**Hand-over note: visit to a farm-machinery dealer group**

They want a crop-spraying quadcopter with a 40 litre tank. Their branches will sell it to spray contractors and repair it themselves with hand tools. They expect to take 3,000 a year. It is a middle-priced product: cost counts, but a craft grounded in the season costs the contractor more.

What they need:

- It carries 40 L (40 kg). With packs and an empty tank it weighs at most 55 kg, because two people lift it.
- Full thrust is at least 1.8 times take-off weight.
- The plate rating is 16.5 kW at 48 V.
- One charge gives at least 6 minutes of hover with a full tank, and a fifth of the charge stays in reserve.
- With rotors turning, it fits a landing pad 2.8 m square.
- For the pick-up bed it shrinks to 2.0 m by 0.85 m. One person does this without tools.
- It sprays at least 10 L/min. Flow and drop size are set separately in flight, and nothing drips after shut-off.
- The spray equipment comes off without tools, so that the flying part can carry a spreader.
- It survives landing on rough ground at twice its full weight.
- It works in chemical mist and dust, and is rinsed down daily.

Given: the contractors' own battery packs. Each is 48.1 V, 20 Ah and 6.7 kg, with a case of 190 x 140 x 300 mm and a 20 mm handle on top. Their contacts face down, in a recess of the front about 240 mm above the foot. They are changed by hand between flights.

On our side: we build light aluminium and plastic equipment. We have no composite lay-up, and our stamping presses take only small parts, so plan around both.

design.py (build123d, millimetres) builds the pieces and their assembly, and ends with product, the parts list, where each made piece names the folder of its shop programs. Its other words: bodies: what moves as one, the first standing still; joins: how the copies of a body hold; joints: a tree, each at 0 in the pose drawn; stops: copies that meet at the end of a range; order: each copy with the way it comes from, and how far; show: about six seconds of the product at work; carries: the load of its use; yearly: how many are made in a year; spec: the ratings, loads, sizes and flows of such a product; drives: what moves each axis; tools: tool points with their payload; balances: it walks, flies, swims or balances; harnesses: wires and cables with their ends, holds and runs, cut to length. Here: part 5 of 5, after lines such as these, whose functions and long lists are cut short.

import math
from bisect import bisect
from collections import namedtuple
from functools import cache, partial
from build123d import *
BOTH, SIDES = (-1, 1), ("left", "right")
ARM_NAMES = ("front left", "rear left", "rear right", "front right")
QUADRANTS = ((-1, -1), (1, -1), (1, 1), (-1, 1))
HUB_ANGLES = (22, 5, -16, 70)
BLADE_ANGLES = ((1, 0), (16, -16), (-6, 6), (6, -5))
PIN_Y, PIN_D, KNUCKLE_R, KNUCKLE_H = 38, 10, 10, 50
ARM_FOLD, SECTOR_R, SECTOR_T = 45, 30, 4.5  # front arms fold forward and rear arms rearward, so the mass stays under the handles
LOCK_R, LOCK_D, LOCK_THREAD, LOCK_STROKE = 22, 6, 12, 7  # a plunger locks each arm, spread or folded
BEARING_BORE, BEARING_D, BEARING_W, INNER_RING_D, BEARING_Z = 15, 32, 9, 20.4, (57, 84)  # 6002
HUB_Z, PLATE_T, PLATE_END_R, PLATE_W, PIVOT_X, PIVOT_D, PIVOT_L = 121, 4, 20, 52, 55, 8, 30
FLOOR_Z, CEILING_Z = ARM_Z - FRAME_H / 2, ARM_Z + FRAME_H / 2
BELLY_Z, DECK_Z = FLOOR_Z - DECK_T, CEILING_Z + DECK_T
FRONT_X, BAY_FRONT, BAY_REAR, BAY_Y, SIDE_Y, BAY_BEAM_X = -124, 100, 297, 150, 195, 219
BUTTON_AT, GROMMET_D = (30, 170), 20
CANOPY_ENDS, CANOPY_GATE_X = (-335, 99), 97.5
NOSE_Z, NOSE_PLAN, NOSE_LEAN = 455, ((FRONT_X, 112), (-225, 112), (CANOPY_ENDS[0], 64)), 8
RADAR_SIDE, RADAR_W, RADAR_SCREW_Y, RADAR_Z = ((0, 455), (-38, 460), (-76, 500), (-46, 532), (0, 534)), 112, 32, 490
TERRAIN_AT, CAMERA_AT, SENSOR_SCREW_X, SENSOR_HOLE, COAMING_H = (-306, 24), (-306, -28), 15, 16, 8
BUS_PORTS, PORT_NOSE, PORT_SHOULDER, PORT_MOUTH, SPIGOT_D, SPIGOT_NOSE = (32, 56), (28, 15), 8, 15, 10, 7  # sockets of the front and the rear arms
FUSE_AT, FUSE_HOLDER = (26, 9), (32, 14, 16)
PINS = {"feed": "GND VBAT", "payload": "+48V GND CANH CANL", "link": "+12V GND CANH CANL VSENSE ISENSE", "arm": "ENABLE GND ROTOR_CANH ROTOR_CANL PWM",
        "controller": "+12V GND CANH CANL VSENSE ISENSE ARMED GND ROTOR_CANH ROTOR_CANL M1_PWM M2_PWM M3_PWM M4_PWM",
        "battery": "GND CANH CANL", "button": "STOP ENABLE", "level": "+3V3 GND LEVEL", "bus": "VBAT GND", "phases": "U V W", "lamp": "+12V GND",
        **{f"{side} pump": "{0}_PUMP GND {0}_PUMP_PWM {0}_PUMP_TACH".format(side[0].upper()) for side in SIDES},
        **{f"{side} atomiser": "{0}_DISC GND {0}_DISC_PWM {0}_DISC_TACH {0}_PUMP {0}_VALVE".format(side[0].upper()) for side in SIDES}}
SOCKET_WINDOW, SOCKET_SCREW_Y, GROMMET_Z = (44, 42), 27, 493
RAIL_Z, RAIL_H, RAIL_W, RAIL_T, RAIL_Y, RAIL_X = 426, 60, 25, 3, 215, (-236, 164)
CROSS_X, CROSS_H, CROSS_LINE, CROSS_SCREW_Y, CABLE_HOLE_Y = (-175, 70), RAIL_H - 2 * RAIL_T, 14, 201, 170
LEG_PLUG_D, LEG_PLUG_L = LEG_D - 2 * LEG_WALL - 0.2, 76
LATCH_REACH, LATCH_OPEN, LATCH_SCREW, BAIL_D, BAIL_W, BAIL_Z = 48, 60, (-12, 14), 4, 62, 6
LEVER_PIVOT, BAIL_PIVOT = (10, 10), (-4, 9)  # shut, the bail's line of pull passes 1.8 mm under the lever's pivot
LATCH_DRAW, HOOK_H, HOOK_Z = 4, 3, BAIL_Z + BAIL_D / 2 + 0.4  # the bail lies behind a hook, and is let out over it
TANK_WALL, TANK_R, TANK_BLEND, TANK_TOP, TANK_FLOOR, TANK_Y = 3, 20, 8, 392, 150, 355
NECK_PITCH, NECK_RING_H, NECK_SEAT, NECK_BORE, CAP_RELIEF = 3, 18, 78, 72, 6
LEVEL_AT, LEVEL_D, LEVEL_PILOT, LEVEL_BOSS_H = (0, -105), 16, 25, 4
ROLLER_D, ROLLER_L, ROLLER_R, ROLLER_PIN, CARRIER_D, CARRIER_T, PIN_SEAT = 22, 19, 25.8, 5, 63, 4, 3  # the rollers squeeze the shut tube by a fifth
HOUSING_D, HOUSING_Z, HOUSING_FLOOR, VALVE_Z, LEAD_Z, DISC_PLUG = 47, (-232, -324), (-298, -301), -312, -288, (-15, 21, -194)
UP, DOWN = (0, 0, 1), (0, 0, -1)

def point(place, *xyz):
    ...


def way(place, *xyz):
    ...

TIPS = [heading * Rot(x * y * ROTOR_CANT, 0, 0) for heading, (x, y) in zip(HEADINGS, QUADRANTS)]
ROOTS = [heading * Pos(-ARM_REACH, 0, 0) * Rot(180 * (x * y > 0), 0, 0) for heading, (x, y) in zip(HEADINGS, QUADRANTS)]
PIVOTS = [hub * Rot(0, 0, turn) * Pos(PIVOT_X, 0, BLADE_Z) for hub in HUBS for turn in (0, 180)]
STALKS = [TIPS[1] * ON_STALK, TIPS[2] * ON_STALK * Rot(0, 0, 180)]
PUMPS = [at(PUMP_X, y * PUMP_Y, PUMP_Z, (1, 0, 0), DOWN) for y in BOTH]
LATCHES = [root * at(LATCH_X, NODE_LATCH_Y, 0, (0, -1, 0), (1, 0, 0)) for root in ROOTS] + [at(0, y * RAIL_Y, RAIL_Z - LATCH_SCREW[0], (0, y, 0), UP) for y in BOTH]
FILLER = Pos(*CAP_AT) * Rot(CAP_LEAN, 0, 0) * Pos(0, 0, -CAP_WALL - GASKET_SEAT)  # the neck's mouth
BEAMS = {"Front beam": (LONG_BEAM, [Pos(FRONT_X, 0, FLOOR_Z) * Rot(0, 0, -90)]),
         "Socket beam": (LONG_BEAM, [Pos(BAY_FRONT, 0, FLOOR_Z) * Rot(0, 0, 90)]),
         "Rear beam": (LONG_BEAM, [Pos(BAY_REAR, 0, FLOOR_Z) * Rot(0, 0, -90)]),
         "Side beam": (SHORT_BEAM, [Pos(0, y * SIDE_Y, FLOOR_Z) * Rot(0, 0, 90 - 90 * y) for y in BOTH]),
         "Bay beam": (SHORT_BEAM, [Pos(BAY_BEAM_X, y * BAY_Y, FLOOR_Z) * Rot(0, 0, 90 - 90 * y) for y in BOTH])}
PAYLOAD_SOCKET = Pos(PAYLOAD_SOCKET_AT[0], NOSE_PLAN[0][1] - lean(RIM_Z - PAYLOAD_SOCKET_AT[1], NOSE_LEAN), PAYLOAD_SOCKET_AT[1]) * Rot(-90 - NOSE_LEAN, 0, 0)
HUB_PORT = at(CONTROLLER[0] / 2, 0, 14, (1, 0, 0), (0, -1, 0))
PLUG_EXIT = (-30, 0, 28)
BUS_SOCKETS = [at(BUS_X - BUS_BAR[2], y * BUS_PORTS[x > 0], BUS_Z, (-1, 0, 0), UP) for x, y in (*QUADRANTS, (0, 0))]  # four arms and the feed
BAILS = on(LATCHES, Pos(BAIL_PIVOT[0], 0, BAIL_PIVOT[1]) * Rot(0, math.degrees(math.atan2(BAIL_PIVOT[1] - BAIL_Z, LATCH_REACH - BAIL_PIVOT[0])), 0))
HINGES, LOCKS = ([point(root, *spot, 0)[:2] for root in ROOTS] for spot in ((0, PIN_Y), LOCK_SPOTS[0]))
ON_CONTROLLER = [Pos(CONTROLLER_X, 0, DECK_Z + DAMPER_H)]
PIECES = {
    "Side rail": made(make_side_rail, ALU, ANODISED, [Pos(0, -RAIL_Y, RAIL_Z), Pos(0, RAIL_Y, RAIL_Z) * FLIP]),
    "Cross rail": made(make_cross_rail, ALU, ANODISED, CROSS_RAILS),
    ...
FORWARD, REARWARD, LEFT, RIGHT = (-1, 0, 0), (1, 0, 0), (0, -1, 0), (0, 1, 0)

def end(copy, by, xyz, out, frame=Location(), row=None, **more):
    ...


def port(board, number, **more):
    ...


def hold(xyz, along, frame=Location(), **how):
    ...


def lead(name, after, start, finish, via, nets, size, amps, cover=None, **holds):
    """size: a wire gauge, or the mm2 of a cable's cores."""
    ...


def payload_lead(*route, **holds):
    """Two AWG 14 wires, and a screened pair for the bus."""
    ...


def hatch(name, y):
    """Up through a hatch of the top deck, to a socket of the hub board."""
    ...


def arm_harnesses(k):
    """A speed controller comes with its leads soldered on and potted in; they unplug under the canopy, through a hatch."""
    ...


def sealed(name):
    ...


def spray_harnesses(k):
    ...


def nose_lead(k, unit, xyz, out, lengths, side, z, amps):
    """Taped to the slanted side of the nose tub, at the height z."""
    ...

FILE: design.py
HARNESSES = [
    *(harness for k in range(4) for harness in arm_harnesses(k)), *spray_harnesses(0), *spray_harnesses(1),
    {"name": "feed", "after": "@nose",
     "ends": {"outlet": end("Feed outlet-1", "XT60", (0, 0, PORT_MOUTH), UP, BUS_SOCKETS[4], REARWARD), "board": port("Power board-1", 1, fitted_in_place=True),
              "in": end("Feed fuse-1", "lead", (-14, 0, FUSE_HOLDER[2]), UP, Pos(*FUSE_AT, FLOOR_Z)), "out": end("Feed fuse-1", "lead", (-FUSE_HOLDER[0] - 6, 0, 5), FORWARD, Pos(*FUSE_AT, FLOOR_Z))},
     "holds": {"tape": hold((-50, 0, FLOOR_Z + 4.5), REARWARD, by="tape", on="Bottom deck-1")},
     "runs": [["outlet", 58, "in"], ["out", 41, "tape"], ["outlet", 120, [0, -8, 486], "tape"], ["tape", 140, [FRONT_X, 3, GROMMET_Z], "board"]],
     "wires": [["GND", "outlet.1", "board.1", "AWG12 silicone black", 13.3], ["VBAT", "outlet.2", "in.1", "AWG12 silicone red", 13.3], ["VBAT", "out.1", "board.2", "AWG12 silicone red", 13.3]]},
    lead("link", "@top deck", port("Power board-1", 3), port("Hub board-1", 1), [260, [FRONT_X - 8, -4, GROMMET_Z], [FRONT_X + 12, -4, GROMMET_Z], [-70, -20, 524], *hatch("link", -1)], PINS["link"], 0.25, 1.7),
    lead("controller", "Flight controller-1", port("Hub board-1", 2), end("Flight controller-1", "JST PHD 2x7", (0, 0, 0), UP, ON_CONTROLLER[0] * HUB_PORT, REARWARD), [34], PINS["controller"], "AWG24", 1.7),
    lead("stop button", "@top deck", end("Stop button-1", "lead", (*BUTTON_AT, DECK_Z - 16), DOWN), port("Hub board-1", 9), [75, "tape", 110, *hatch("button", 1)], PINS["button"], "AWG26", 0.05, "twisted",
         tape=hold((0, 115, CEILING_Z - 1.2), (0.5, 1, 0), by="tape", on="Top deck-1")),
    nose_lead(0, "Camera", (*CAMERA_AT, NOSE_Z), UP, (160, 80), -1, 496, 0.2), nose_lead(1, "Radar", (CANOPY_ENDS[0], 0, RADAR_Z), REARWARD, (165, 110), 1, 507, 0.4),
    nose_lead(2, "Terrain sensor", (*TERRAIN_AT, NOSE_Z), UP, (160, 85), 1, 496, 0.3),
    payload_lead("payload socket", "@nose", end("Payload socket-1", "lead", (0, 0, -11), DOWN, PAYLOAD_SOCKET), port("Power board-1", 2, fitted_in_place=True, amps=16), [108, [-148, 42, 478]]),
    payload_lead("payload", "Payload plug-1", end("Payload socket-1", "M12 power 4", PLUG_EXIT, FORWARD, PAYLOAD_SOCKET, drawn="Payload plug-1"), port("Spray board-1", 1, fitted_in_place=True, after="@tray", amps=16),
                 [310, [-225, 155, 455], [CROSS_X[0] - 12, CABLE_HOLE_Y, RAIL_Z], [CROSS_X[0] + 30, CABLE_HOLE_Y, RAIL_Z], [-90, 140, 416], "seal", 17.5], cover="sleeve", seal=sealed("payload")),
    lead("level", "@tank", end("Level sensor-1", "lead", (-11, 0, 16), FORWARD, Pos(*LEVEL_AT, TANK_TOP) * Rot(0, 0, -15)), port("Spray board-1", 6), [40, "seal", 25], PINS["level"], 0.34, 0.05, seal=sealed("level")),
]

# ---------------------------------------------------------------- bodies, joints and order of assembly


def every(*names):
    return [f"{name}-{k + 1}" for name in names for k in range(len(PIECES[name].places))]


def share(k, count, *names):
    """The copies that belong to unit k of so many like units."""
    return [copy for name in names for each in [len(PIECES[name].places) // count] for copy in every(name)[k * each:(k + 1) * each]]


def place_of(copy):
    name, _, number = copy.rpartition("-")
    return PIECES[name].places[int(number) - 1]


def tube_of(k):
    return f"Arm tube {('CCW', 'CW')[k % 2]}-{k // 2 + 1}"


BEAM_NUTS = list(zip(every("Beam nut"), [beam for beam in every(*BEAMS) for _ in BEAMS[beam[:-2]][0][1]]))  # each nut and its beam


def with_nuts(beam):
    """A beam, and the nuts that are pressed into it beforehand; they come in through its open side."""
    return [put(beam), *drive_in([nut for nut, host in BEAM_NUTS if host == beam], 10, then=way(place_of(beam), 0, 1, 0))]


def blade_of(j):
    return f"Blade {('CCW', 'CW')[j // 2 % 2]}-{j // 4 * 2 + j % 2 + 1}"


def put(what, come=UP, travel=60, then=None, further=150):
    """then: the way out into the open, where a straight move doesn't reach it."""
    moves = {"path": [[travel * v for v in come], [further * v for v in then]]} if then else {"from": list(come), "travel": travel}
    return {"put": [what] if isinstance(what, str) else what, **moves}


def drive_in(some, travel=20, sign=1, then=None):
    """Fasteners come along their own axes, one step for each direction."""
    ways = {}
    for copy in some:
        ways.setdefault((copy.rpartition("-")[0], tuple(way(place_of(copy), 0, 0, sign))), []).append(copy)
    return [put(alike, come, travel, then) for (_, come), alike in ways.items()]


def group(name, *steps):
    return {"group": name, "steps": list(steps)}


def joint(name, parent, frame, origin=(0, 0, 0), axis=UP, **more):
    return {"name": name, "type": "hinge", "on": parent, "moves": name, "at": point(frame, *origin), "axis": way(frame, *axis), **more}


def pump_steps(k):
    """The tube is laid in last, and wound under the rollers by turning the rotor; it is changed in the same way."""
    mine, head, n = partial(share, k, 2), way(PUMPS[k], *UP), k + 1
    back, carriers, rollers = way(PUMPS[k], *DOWN), mine("Roller carrier"), range(3 * k, 3 * n)
    return [*(group(f"roller {j + 1}", put(f"Roller-{j + 1}"), *(put(share(2 * j + i, 12, *IN_ROLLER), come) for i, come in enumerate((back, head)))) for j in rollers),
            group(f"pump rotor {n}", put(carriers[0]), put(mine("Roller pin"), head), *(put(f"@roller {j + 1}", head) for j in rollers), put(carriers[1], head)),
            group(f"pump {n}", put(mine("Pump bracket")), *drive_in(mine("Bracket nut"), 10), put(mine("Pump motor", "Pump shaft"), back), put(mine("Pump case"), head), *drive_in(mine("Pump motor screw"), 45),
                  put(f"@pump rotor {n}", head), {"put": mine("Pump tube"), "in_place": "wound"}, put(mine("Pump outlet", "Pump inlet"), DOWN), put(mine("Pump cover"), head), *drive_in(mine("Pump cover screw")))]


def arm_steps(k):
    mine, n = partial(share, k, 4), k + 1
    up, down, out, back = (way(TIPS[k], *v) for v in (UP, DOWN, (1, 0, 0), (-1, 0, 0)))
    bearings, washers = list(zip(mine("Bearing outer"), mine("Bearing inner"))), mine("Friction washer")
    return [group(f"bell {n}", put(mine("Rotor ring")), put(mine("Magnet ring"), down), put(mine("Bell"), up), put(mine("Motor shaft"), up, 90)),
            group(f"motor {n}", put(mine("Stator carrier")), put(mine("Stator", "Winding"), up), put(list(bearings[0]), up), put(mine("Bearing spacer", "Inner spacer"), up), put(list(bearings[1]), up), put(mine("Circlip"), up),
                  put(f"@bell {n}", up), put(mine("Retainer"), down), *drive_in(mine("Retainer screw"), 45)),
            group(f"speed controller {n}", put(mine("Controller board")), put(mine("Thermal pad"), up), put(mine("Controller housing"), up), *drive_in(mine("Controller board screw"), 50),
                  put(mine("Status lens"), up), {"put": mine("Potting"), "in_place": "poured"}),
            group(f"guard {n}", put(mine("Guard")), put(mine("Lamp"), out)),
            group(f"arm {n}", put(tube_of(k)), put(mine("Nut bar"), out, 80), put(mine("Arm socket"), back, 90), *drive_in(mine("Root screw", "Hinge bush"), 35),
                  put(mine("Motor mount"), out, 90), *drive_in(mine("Tube screw")), put(f"@speed controller {n}", up), *drive_in(mine("Housing screw")), put(mine("Cable plug"), back),
                  put(f"@guard {n}", out), *drive_in(mine("Guard screw")[:1], then=up), *drive_in(mine("Guard screw")[1:], then=down), put(f"@motor {n}", up), *drive_in(mine("Foot washer", "Foot screw"))),
            *(group(f"blade {j + 1}", put(blade_of(j)), put(f"Blade bush-{j + 1}", up)) for j in (2 * k, 2 * k + 1)),
            group(f"hub top {n}", put(mine("Hub plate")[1]), put(washers[1::2], down)),
            group(f"propeller {n}", put(mine("Hub plate")[0]), put(washers[0::2], up), put(f"@blade {2 * k + 1}", up), put(f"@blade {2 * n}", up), put(mine("Hub sleeve"), up), put(f"@hub top {n}", up),
                  *drive_in(mine("Blade spring", "Blade bolt", "Blade washer", "Blade nut"), 40))]


def stalk_steps(k):
    mine, up, down = partial(share, k, 2), way(STALKS[k], *UP), way(STALKS[k], *DOWN)
    return [group(f"stalk {k + 1}", put(mine("Atomiser housing")), put(mine("Disc motor", "Disc shaft"), up, 120), *drive_in(mine("Disc motor screw"), 35), put(mine("Valve nut"), down),
                  put(mine("Valve"), way(STALKS[k], 0, 1, 0)), put(mine("Disc"), down), *drive_in(mine("Disc nut")), put(mine("Stalk"), up), *drive_in(mine("Atomiser bolt", "Atomiser nut"), 60)),
            put(mine("Stalk bracket"), way(TIPS[k + 1], *DOWN)), *drive_in(mine("Stalk screw"), 12), put(f"@stalk {k + 1}", down), *drive_in(mine("Stalk bolt"), 60), *drive_in(mine("Stalk nut"), 15, then=down)]


IN_ROLLER, IN_LATCH = ("Roller bearing outer", "Roller bearing inner"), ("Latch base", "Latch lever", "Latch bail")
MODULE_STEPS = [
    group("shelf", put("Shelf-1"), *drive_in(every("Shelf nut")), *drive_in(every("Shelf standoff"), sign=-1), put("Spray board-1"), *drive_in(every("Spray board screw")),
          put("Cover gasket-1"), put(every("Cable seal", "Payload seal"))),
    group("tank", put("Tank-1"), put("Neck ring-1", way(FILLER, *UP)), put(every("Tank boss", "Level boss")), *drive_in(every("Sump boss", "Outlet", "Drain plug"), 70), put("Level sensor-1", UP, 280)),
    *pump_steps(0), *pump_steps(1),
    group("tray", put("Battery tray-1"), put("@pump 1", DOWN), put("@pump 2", DOWN), *drive_in(every("Bracket screw")), put(every("Battery pad", "Tray block")), *drive_in(every("Tray screw"))),
    *(group(f"cross rail {k + 1}", put(f"Cross rail-{k + 1}"), *drive_in(share(k, 2, "Cross rail nut"), 10, then=come)) for k, come in enumerate((REARWARD, FORWARD))),
    put("Side rail-1"), *(put(f"@cross rail {k + 1}", RIGHT) for k in range(2)), put("Side rail-2", RIGHT), *drive_in(every("Rail screw")), put("@shelf", DOWN), *drive_in(every("Shelf screw")), *drive_in(every("Rail grommet"), sign=-1),
    group("grab loop", put("Grab loop-1"), put(every("Outer loop nut"), REARWARD)), put("@grab loop", FORWARD), *drive_in(every("Inner loop nut"), 40, then=UP),
    put(every("Locating cone")), *drive_in(every("Cone screw")), *(put(copy, DOWN, 10, (0, -y, 0)) for copy, (_, y) in zip(every("Cone nut"), QUADRANTS)),
    *(put(share(k, 6, *IN_LATCH), come) for k, come in ((4, LEFT), (5, RIGHT))), *drive_in(every("Buckle screw")), *drive_in(every("Buckle nut"), 40, then=UP),
    put("@tray", REARWARD), *drive_in(every("Tray bolt"), 40, then=UP), put("@tank", DOWN, 280), *drive_in(every("Tank screw"), 70),
    *(step for k, (name, come) in enumerate((("Left leg-1", LEFT), ("Right leg-1", RIGHT))) for step in (
        group(f"leg {k + 1}", put(name), *(put(plug, out, LEG_PLUG_L + 5, UP) for plug, out in zip(share(k, 2, "Leg plug"), (REARWARD, FORWARD))),
              put(share(k, 2, "Foot sleeve"), DOWN), *drive_in(share(k, 2, "Heel"), 60, -1)),
        put(share(k, 2, "Saddle"), come), put(f"@leg {k + 1}", come, 170), *drive_in(share(k, 2, "Leg bolt"), 50), *drive_in(share(k, 2, "Leg nut"), 40, then=UP))),
    put("Clamp half-1", UP, 20, LEFT), put("Clamp half-3", UP, 20, RIGHT), put("Strut-1", DOWN, 120), put(every("Clamp half")[1::2], DOWN, 120),
    *(step for k, come in enumerate((LEFT, RIGHT)) for step in drive_in(share(k, 2, "Clamp screw", "Clamp nut"), 35, then=come)),
    put("Spray cover-1"), *drive_in(every("Spray cover screw")),
]
PLATFORM_STEPS = [
    *(step for k in range(4) for step in arm_steps(k)),
    group("nose", put("Nose tub-1"), put("Radar-1", FORWARD), put(["Terrain sensor-1", "Camera-1"], DOWN), *drive_in(every("Radar screw", "Sensor screw", "Payload socket", "Payload nut")), put("Power board-1"), *drive_in(every("Power board screw"))),
    group("top deck", put("Top deck-1"), *drive_in(every("Top deck nut")), *drive_in(every("Hub standoff"), sign=-1), put(every("Handle")),
          *drive_in(every("Handle screw", "Antenna", "Antenna nut", "Stop button", "Button nut", "Damper"), 25),
          *(put(share(k, 2, "Handle nut"), UP, 10, come) for k, come in enumerate((RIGHT, LEFT))), put("Hub board-1"), *drive_in(every("Hub board screw"))),
    group("canopy", put("Canopy-1"), put("Hood-1"), *drive_in(every("Hood screw"))),
    group("bus", put(every("Bus bar")), put(every("Arm outlet", "Feed outlet"), FORWARD)),
    *(group(f"beam {k + 1}", *with_nuts(beam)) for k, beam in enumerate(every("Front beam", "Rear beam", "Side beam", "Bay beam"))),
    group("socket beam", *with_nuts("Socket beam-1"), *drive_in(every("Bus cover nut")), put(every("Battery socket"), REARWARD, 70), *drive_in(every("Socket screw")), put("@bus", FORWARD), *drive_in(every("Bus screw"), 40),
          put("Bus gasket-1", FORWARD), put("Bus cover-1", FORWARD), *drive_in(every("Bus cover screw"), 40)),
    group("platform", put("Bottom deck-1"), *drive_in(every("Bottom deck nut")), *(put(f"@beam {k + 1}", UP, 90) for k in range(6)), put("@socket beam", UP, 90), *drive_in(every("Beam screw")),
          put("Keeper-1", LEFT), put("Keeper-2", RIGHT), *drive_in(every("Keeper screw")), put(every("Node"), UP, 90), *drive_in(every("Lower node screw")),
          put("Feed fuse-1", UP, 100), *drive_in(every("Fuse screw", "Cable clip", "Lead clip"), 100), put("Beam grommet-1", FORWARD), put("@nose", FORWARD), *drive_in(every("Nose screw", "Nose nut")),
          *(put(f"@arm {k + 1}", way(ROOTS[k], 1, 0, 0), 90) for k in range(4)), *drive_in(every("Hinge pin"), 100), *drive_in(every("Hinge nut")),
          *(step for k in range(4) for step in (put(share(k, 4, "Lock body", "Lock pin")), put(share(k, 6, *IN_LATCH), way(LATCHES[k], 1, 0, 0), LATCH_DRAW, way(LATCHES[k], *UP), 20), *drive_in(share(k, 4, "Latch screw"), 20))),
          put("@top deck"), *drive_in(every("Upper node screw", "Deck screw"), 15), put("Pack guide-1"), *drive_in(every("Guide screw"), 30), put("Flight controller-1"), *drive_in(every("Controller screw"), 35),
          put(every("Nose gasket"), FORWARD, 70, UP), put(every("Deck gasket"), UP, 100), put(every("Step seal")), put("@canopy", UP, 120), *drive_in(every("Front canopy screw", "Rear canopy screw"))),
]
FINAL_STEPS = [
    {**put("@platform", UP, 80), "aside": {f"Latch {part}-{5 + k}": [0, 10 * y, LATCH_DRAW] for k, y in enumerate(BOTH) for part in ("lever", "bail")}},  # the buckles stand open
    *drive_in(every("Payload plug"), 10, then=FORWARD), *drive_in(every("Hose coupling")), *stalk_steps(0), *stalk_steps(1),
    *(put(copy, way(FILLER, *UP), 80) for copy in ("Filler screen-1", "Cap gasket-1", "Filler cap-1", "Vent-1")),
    *(step for k in range(4) for step in (put(f"@propeller {k + 1}", way(TIPS[k], *UP)), *drive_in(share(k, 4, "Hub screw"), 40))),
    put(every("Battery"), UP, 330),
]

ON_ARM = ("Arm socket", "Hinge bush", "Root screw", "Cable plug", "Motor mount", "Nut bar", "Tube screw", "Guard", "Guard screw", "Lamp", "Controller housing", "Housing screw", "Status lens", "Thermal pad",
          "Controller board", "Controller board screw", "Potting", "Stator carrier", "Foot screw", "Foot washer", "Stator", "Winding", "Bearing outer", "Bearing spacer", "Circlip")
ON_ROTOR = ("Bell", "Rotor ring", "Magnet ring", "Motor shaft", "Bearing inner", "Inner spacer", "Retainer", "Retainer screw", "Hub plate", "Hub sleeve", "Hub screw", "Friction washer", "Blade spring", "Blade bolt", "Blade washer", "Blade nut")
ON_STALKS = ("Stalk bracket", "Stalk screw", "Stalk", "Stalk bolt", "Stalk nut", "Atomiser housing", "Atomiser bolt", "Atomiser nut", "Disc motor", "Disc motor screw", "Valve", "Valve nut")
LATCH_NAMES = [*(f"{name} latch" for name in ARM_NAMES), *(f"{side} buckle" for side in SIDES)]
BLADE_NAMES = [f"{name} blade {j}" for name in ARM_NAMES for j in (1, 2)]
BLADE_SET = sum(BLADE_ANGLES, ())
BAIL_LET_OUT, BAIL_LIFTED = 44, 85  # against the open lever


def stowed(k):
    """Both blades lie inward along the arm."""
    return {f"{ARM_NAMES[k]} rotor": 90 - HUB_ANGLES[k], BLADE_NAMES[2 * k]: 86 - BLADE_SET[2 * k], BLADE_NAMES[2 * k + 1]: -86 - BLADE_SET[2 * k + 1]}


def unlatched(k, bail):
    return {LATCH_NAMES[k]: LATCH_OPEN, f"{LATCH_NAMES[k]} bail": bail}


def released(k):
    return {**unlatched(k, BAIL_LIFTED), f"{ARM_NAMES[k]} lock": LOCK_STROKE}


def running(rotors, pumps):
    """Joint values after so many turns of the rotors and of the pumps."""
    return {**{f"{name} rotor": 360 * rotors * (-1) ** k for k, name in enumerate(ARM_NAMES)}, **{f"{side} pump": 360 * pumps for side in SIDES},
            **{f"roller {j + 1}": -360 * pumps * (2 * ROLLER_R / ROLLER_D + 1) for j in range(6)}, **{f"{side} disc": 1440 * pumps for side in SIDES}}


product = {
    "name": "Crop-spraying quadcopter, 40 L",
    "yearly": 3000,
    "pieces": {name: piece.entry for name, piece in PIECES.items()},
    "bodies": {
        "frame": ["Side rail-1"],
        **{f"{name} arm": [tube_of(k), *share(k, 4, *ON_ARM), *(share(k - 1, 2, *ON_STALKS) if k in (1, 2) else [])] for k, name in enumerate(ARM_NAMES)},
        **{f"{name} rotor": share(k, 4, *ON_ROTOR) for k, name in enumerate(ARM_NAMES)},
        **{name: [blade_of(j), f"Blade bush-{j + 1}"] for j, name in enumerate(BLADE_NAMES)},
        **{name: share(k, 6, "Latch lever") for k, name in enumerate(LATCH_NAMES)},
        **{f"{name} bail": share(k, 6, "Latch bail") for k, name in enumerate(LATCH_NAMES)},
        **{f"{name} lock": share(k, 4, "Lock pin") for k, name in enumerate(ARM_NAMES)},
        **{f"{side} pump": share(k, 2, "Pump shaft", "Roller carrier", "Roller pin", "Roller bearing inner") for k, side in enumerate(SIDES)},
        **{f"roller {j + 1}": share(j, 6, "Roller", "Roller bearing outer") for j in range(6)},
        **{f"{side} disc": share(k, 2, "Disc shaft", "Disc", "Disc nut") for k, side in enumerate(SIDES)},
        "filler cap": ["Filler cap-1", "Cap gasket-1", "Vent-1"],
    },

    "joins": [
        *([copy, host, how] for name, host, how in (
            ("Shelf nut", "Shelf-1", "press"), ("Shelf standoff", "Shelf-1", "press"), ("Hub standoff", "Top deck-1", "press"), ("Top deck nut", "Top deck-1", "press"), ("Bottom deck nut", "Bottom deck-1", "press"),
            ("Bus cover nut", "Socket beam-1", "press"),  # they clinch into the sheet
            ("Cover gasket", "Shelf-1", "glue"), ("Cable seal", "Cover gasket-1", "glue"), ("Payload seal", "Cover gasket-1", "glue"), ("Battery pad", "Battery tray-1", "glue"),
            ("Nose gasket", "Nose tub-1", "glue"), ("Deck gasket", "Top deck-1", "glue"), ("Step seal", "Front beam-1", "glue"), ("Bus gasket", "Socket beam-1", "glue"),
            ("Neck ring", "Tank-1", "weld"), ("Tank boss", "Tank-1", "weld"), ("Level boss", "Tank-1", "weld"), ("Sump boss", "Tank-1", "weld"),  # spin-welded
            ("Filler screen", "Neck ring-1", "rests"), ("Vent", "Filler cap-1", "snap"), ("Battery", "Bottom deck-1", "snap"),
            ("Locating cone", "Bottom deck-1", "rests"))  # the two buckles draw the platform down onto the cones
          for copy in every(name)),
        *([copy, share(k, count, host)[0], how] for name, host, how, count in (
            ("Cross rail nut", "Cross rail", "press", 2), ("Bracket nut", "Pump bracket", "press", 2),  # they clinch into the sheet
            ("Pump outlet", "Pump tube", "press", 2), ("Pump inlet", "Pump tube", "press", 2),  # a union nut squeezes the tube onto a barb
            ("Rotor ring", "Bell", "press", 4),  # shrunk on warm over retaining compound
            ("Roller carrier", "Pump shaft", "press", 2), ("Hose coupling", "Pump outlet", "snap", 2), ("Roller bearing outer", "Roller", "press", 6), ("Roller bearing inner", "Roller pin", "press", 6),
            ("Thermal pad", "Controller board", "glue", 4), ("Potting", "Controller housing", "glue", 4),
            ("Hinge bush", "Arm socket", "press", 4), ("Lamp", "Guard", "glue", 4), ("Status lens", "Controller housing", "glue", 4), ("Stator", "Stator carrier", "glue", 4),
            ("Bearing outer", "Stator carrier", "press", 4), ("Bearing inner", "Motor shaft", "press", 4), ("Motor shaft", "Bell", "press", 4), ("Magnet ring", "Rotor ring", "glue", 4))
          for k in range(count) for copy in share(k, count, name)),
        *([share(k, 4, name)[0], tube_of(k), how] for k in range(4) for name, how in (("Arm socket", "glue"), ("Nut bar", "glue"), ("Cable plug", "press"))),
        *([pin, carrier, "press"] for k in range(2) for pin in share(k, 2, "Roller pin") for carrier in share(k, 2, "Roller carrier")),
        *([f"Blade bush-{j + 1}", blade_of(j), "press"] for j in range(8)),
        *([nut, beam, "press"] for nut, beam in BEAM_NUTS),
        *([outlet, bar, "solder"] for outlet in every("Arm outlet", "Feed outlet") for bar in every("Bus bar")),
        *([copy, f"{side.title()} leg-1", "glue"] for k, side in enumerate(SIDES) for copy in share(k, 2, "Foot sleeve", "Heel")),
    ],
    "joints": [
        *(joint(name, "frame", LATCHES[k], (LEVER_PIVOT[0], 0, LEVER_PIVOT[1]), RIGHT, range=[0, LATCH_OPEN], after={f"{name} bail": BAIL_LET_OUT}, holds_by=share(k, 6, "Latch lever", "Latch base")) for k, name in enumerate(LATCH_NAMES)),
        *(joint(f"{name} bail", name, BAILS[k], axis=LEFT, slack=True) for k, name in enumerate(LATCH_NAMES)),
        *(joint(f"{name} lock", "frame", Pos(*LOCKS[k], CEILING_Z), type="slide", range=[0, LOCK_STROKE], holds_by=share(k, 4, "Lock pin", "Lock body")) for k, name in enumerate(ARM_NAMES)),
        *(joint(f"{name} arm", "frame", ROOTS[k], (0, PIN_Y, 0), range=[0, ARM_FOLD], after={**stowed(k), **released(k)}, holds_by=[f"Latch bail-{k + 1}", f"Arm socket-{k + 1}"]) for k, name in enumerate(ARM_NAMES)),
        *(joint(f"{name} rotor", f"{name} arm", TIPS[k], (0, 0, sum(BEARING_Z) / 2)) for k, name in enumerate(ARM_NAMES)),
        *(joint(name, f"{ARM_NAMES[j // 2]} rotor", PIVOTS[j], range=[-90 - BLADE_SET[j], 90 - BLADE_SET[j]], holds_by=[f"Friction washer-{2 * j + 1}", blade_of(j)]) for j, name in enumerate(BLADE_NAMES)),
        *(joint(f"{side} pump", "frame", PUMPS[k]) for k, side in enumerate(SIDES)),
        *(joint(f"roller {j + 1}", f"{SIDES[j // 3]} pump", place) for j, place in enumerate(PIECES["Roller"].places)),
        *(joint(f"{side} disc", f"rear {side} arm", STALKS[k], (0, 0, HOUSING_FLOOR[0])) for k, side in enumerate(SIDES)),
        joint("filler cap", "frame", FILLER, type="screw", pitch=NECK_PITCH, range=[0, 360 * NECK_RING_H / NECK_PITCH], comes_out=True),
    ],
    "stops": [
        *({"joint": f"{name} arm", "at": angle, "between": share(k, 4, "Arm socket", "Node")} for k, name in enumerate(ARM_NAMES) for angle in (0, ARM_FOLD)),
        *({"joint": f"{name} lock", "at": lift, "between": share(k, 4, "Lock pin", "Lock body")} for k, name in enumerate(ARM_NAMES) for lift in (0, LOCK_STROKE)),
        *({"joint": name, "at": angle, "between": share(k, 6, "Latch lever", "Latch base")} for k, name in enumerate(LATCH_NAMES) for angle in (0, LATCH_OPEN)),
    ],
    "drives": [
        *({"joint": f"{name} rotor", "by": share(k, 4, "Stator", "Magnet ring"), "rated": 14, "peak": 28, "speed": 2750 * 6} for k, name in enumerate(ARM_NAMES)),
        *({"joint": f"{side} pump", "by": share(k, 2, "Pump motor", "Pump shaft"), "rated": 1.2, "peak": 2.4, "speed": 660 * 6} for k, side in enumerate(SIDES)),  # 9.2 mL a turn: 6 L/min each
        *({"joint": f"{side} disc", "by": share(k, 2, "Disc motor", "Disc shaft"), "rated": 0.13, "peak": 0.18, "speed": 16000 * 6} for k, side in enumerate(SIDES)),  # full speed to 3.3 L/min, 11,900 rpm at 6
    ],
    "tools": [{"on": "Tank-1", "at": [-45, 0, 285], "payload_kg": 40}],
    "balances": True,
    "carries": [{"on": ["Tank-1"], "newtons": 392}],
    "harnesses": HARNESSES,
    "order": [*MODULE_STEPS, *PLATFORM_STEPS, *FINAL_STEPS],
    "show": [
        {"move": {name: -angle for name, angle in zip(BLADE_NAMES, BLADE_SET)}, "seconds": 0.4},
        {"move": running(1, 0), "seconds": 1},
        {"move": running(5, 2), "seconds": 2.6, "steady": True},
        {"move": {name: value + running(5, 2).get(name, 0) for k in range(4) for name, value in stowed(k).items()}, "seconds": 0.8},
        {"move": {name: value for k in range(4) for name, value in unlatched(k, BAIL_LET_OUT).items()}, "seconds": 0.3},
        {"move": {name: value for k in range(4) for name, value in released(k).items()}, "seconds": 0.3},
        {"move": {f"{name} arm": ARM_FOLD for name in ARM_NAMES}, "seconds": 1},
        {"move": {f"{name} lock": 0 for name in ARM_NAMES}, "seconds": 0.2},
    ],
    "spec": {
        "grams": 53000, "volts": 48, "watts": 16500,  # by estimate, with batteries and an empty tank; four motors of 4 kW and the spray module
        "loads": [{"on": f"Bell-{k + 1}", "newtons": 441, "way": way(tip, *UP), "at": point(tip, 0, 0, HUB_Z)} for k, tip in enumerate(TIPS)],
    },
}
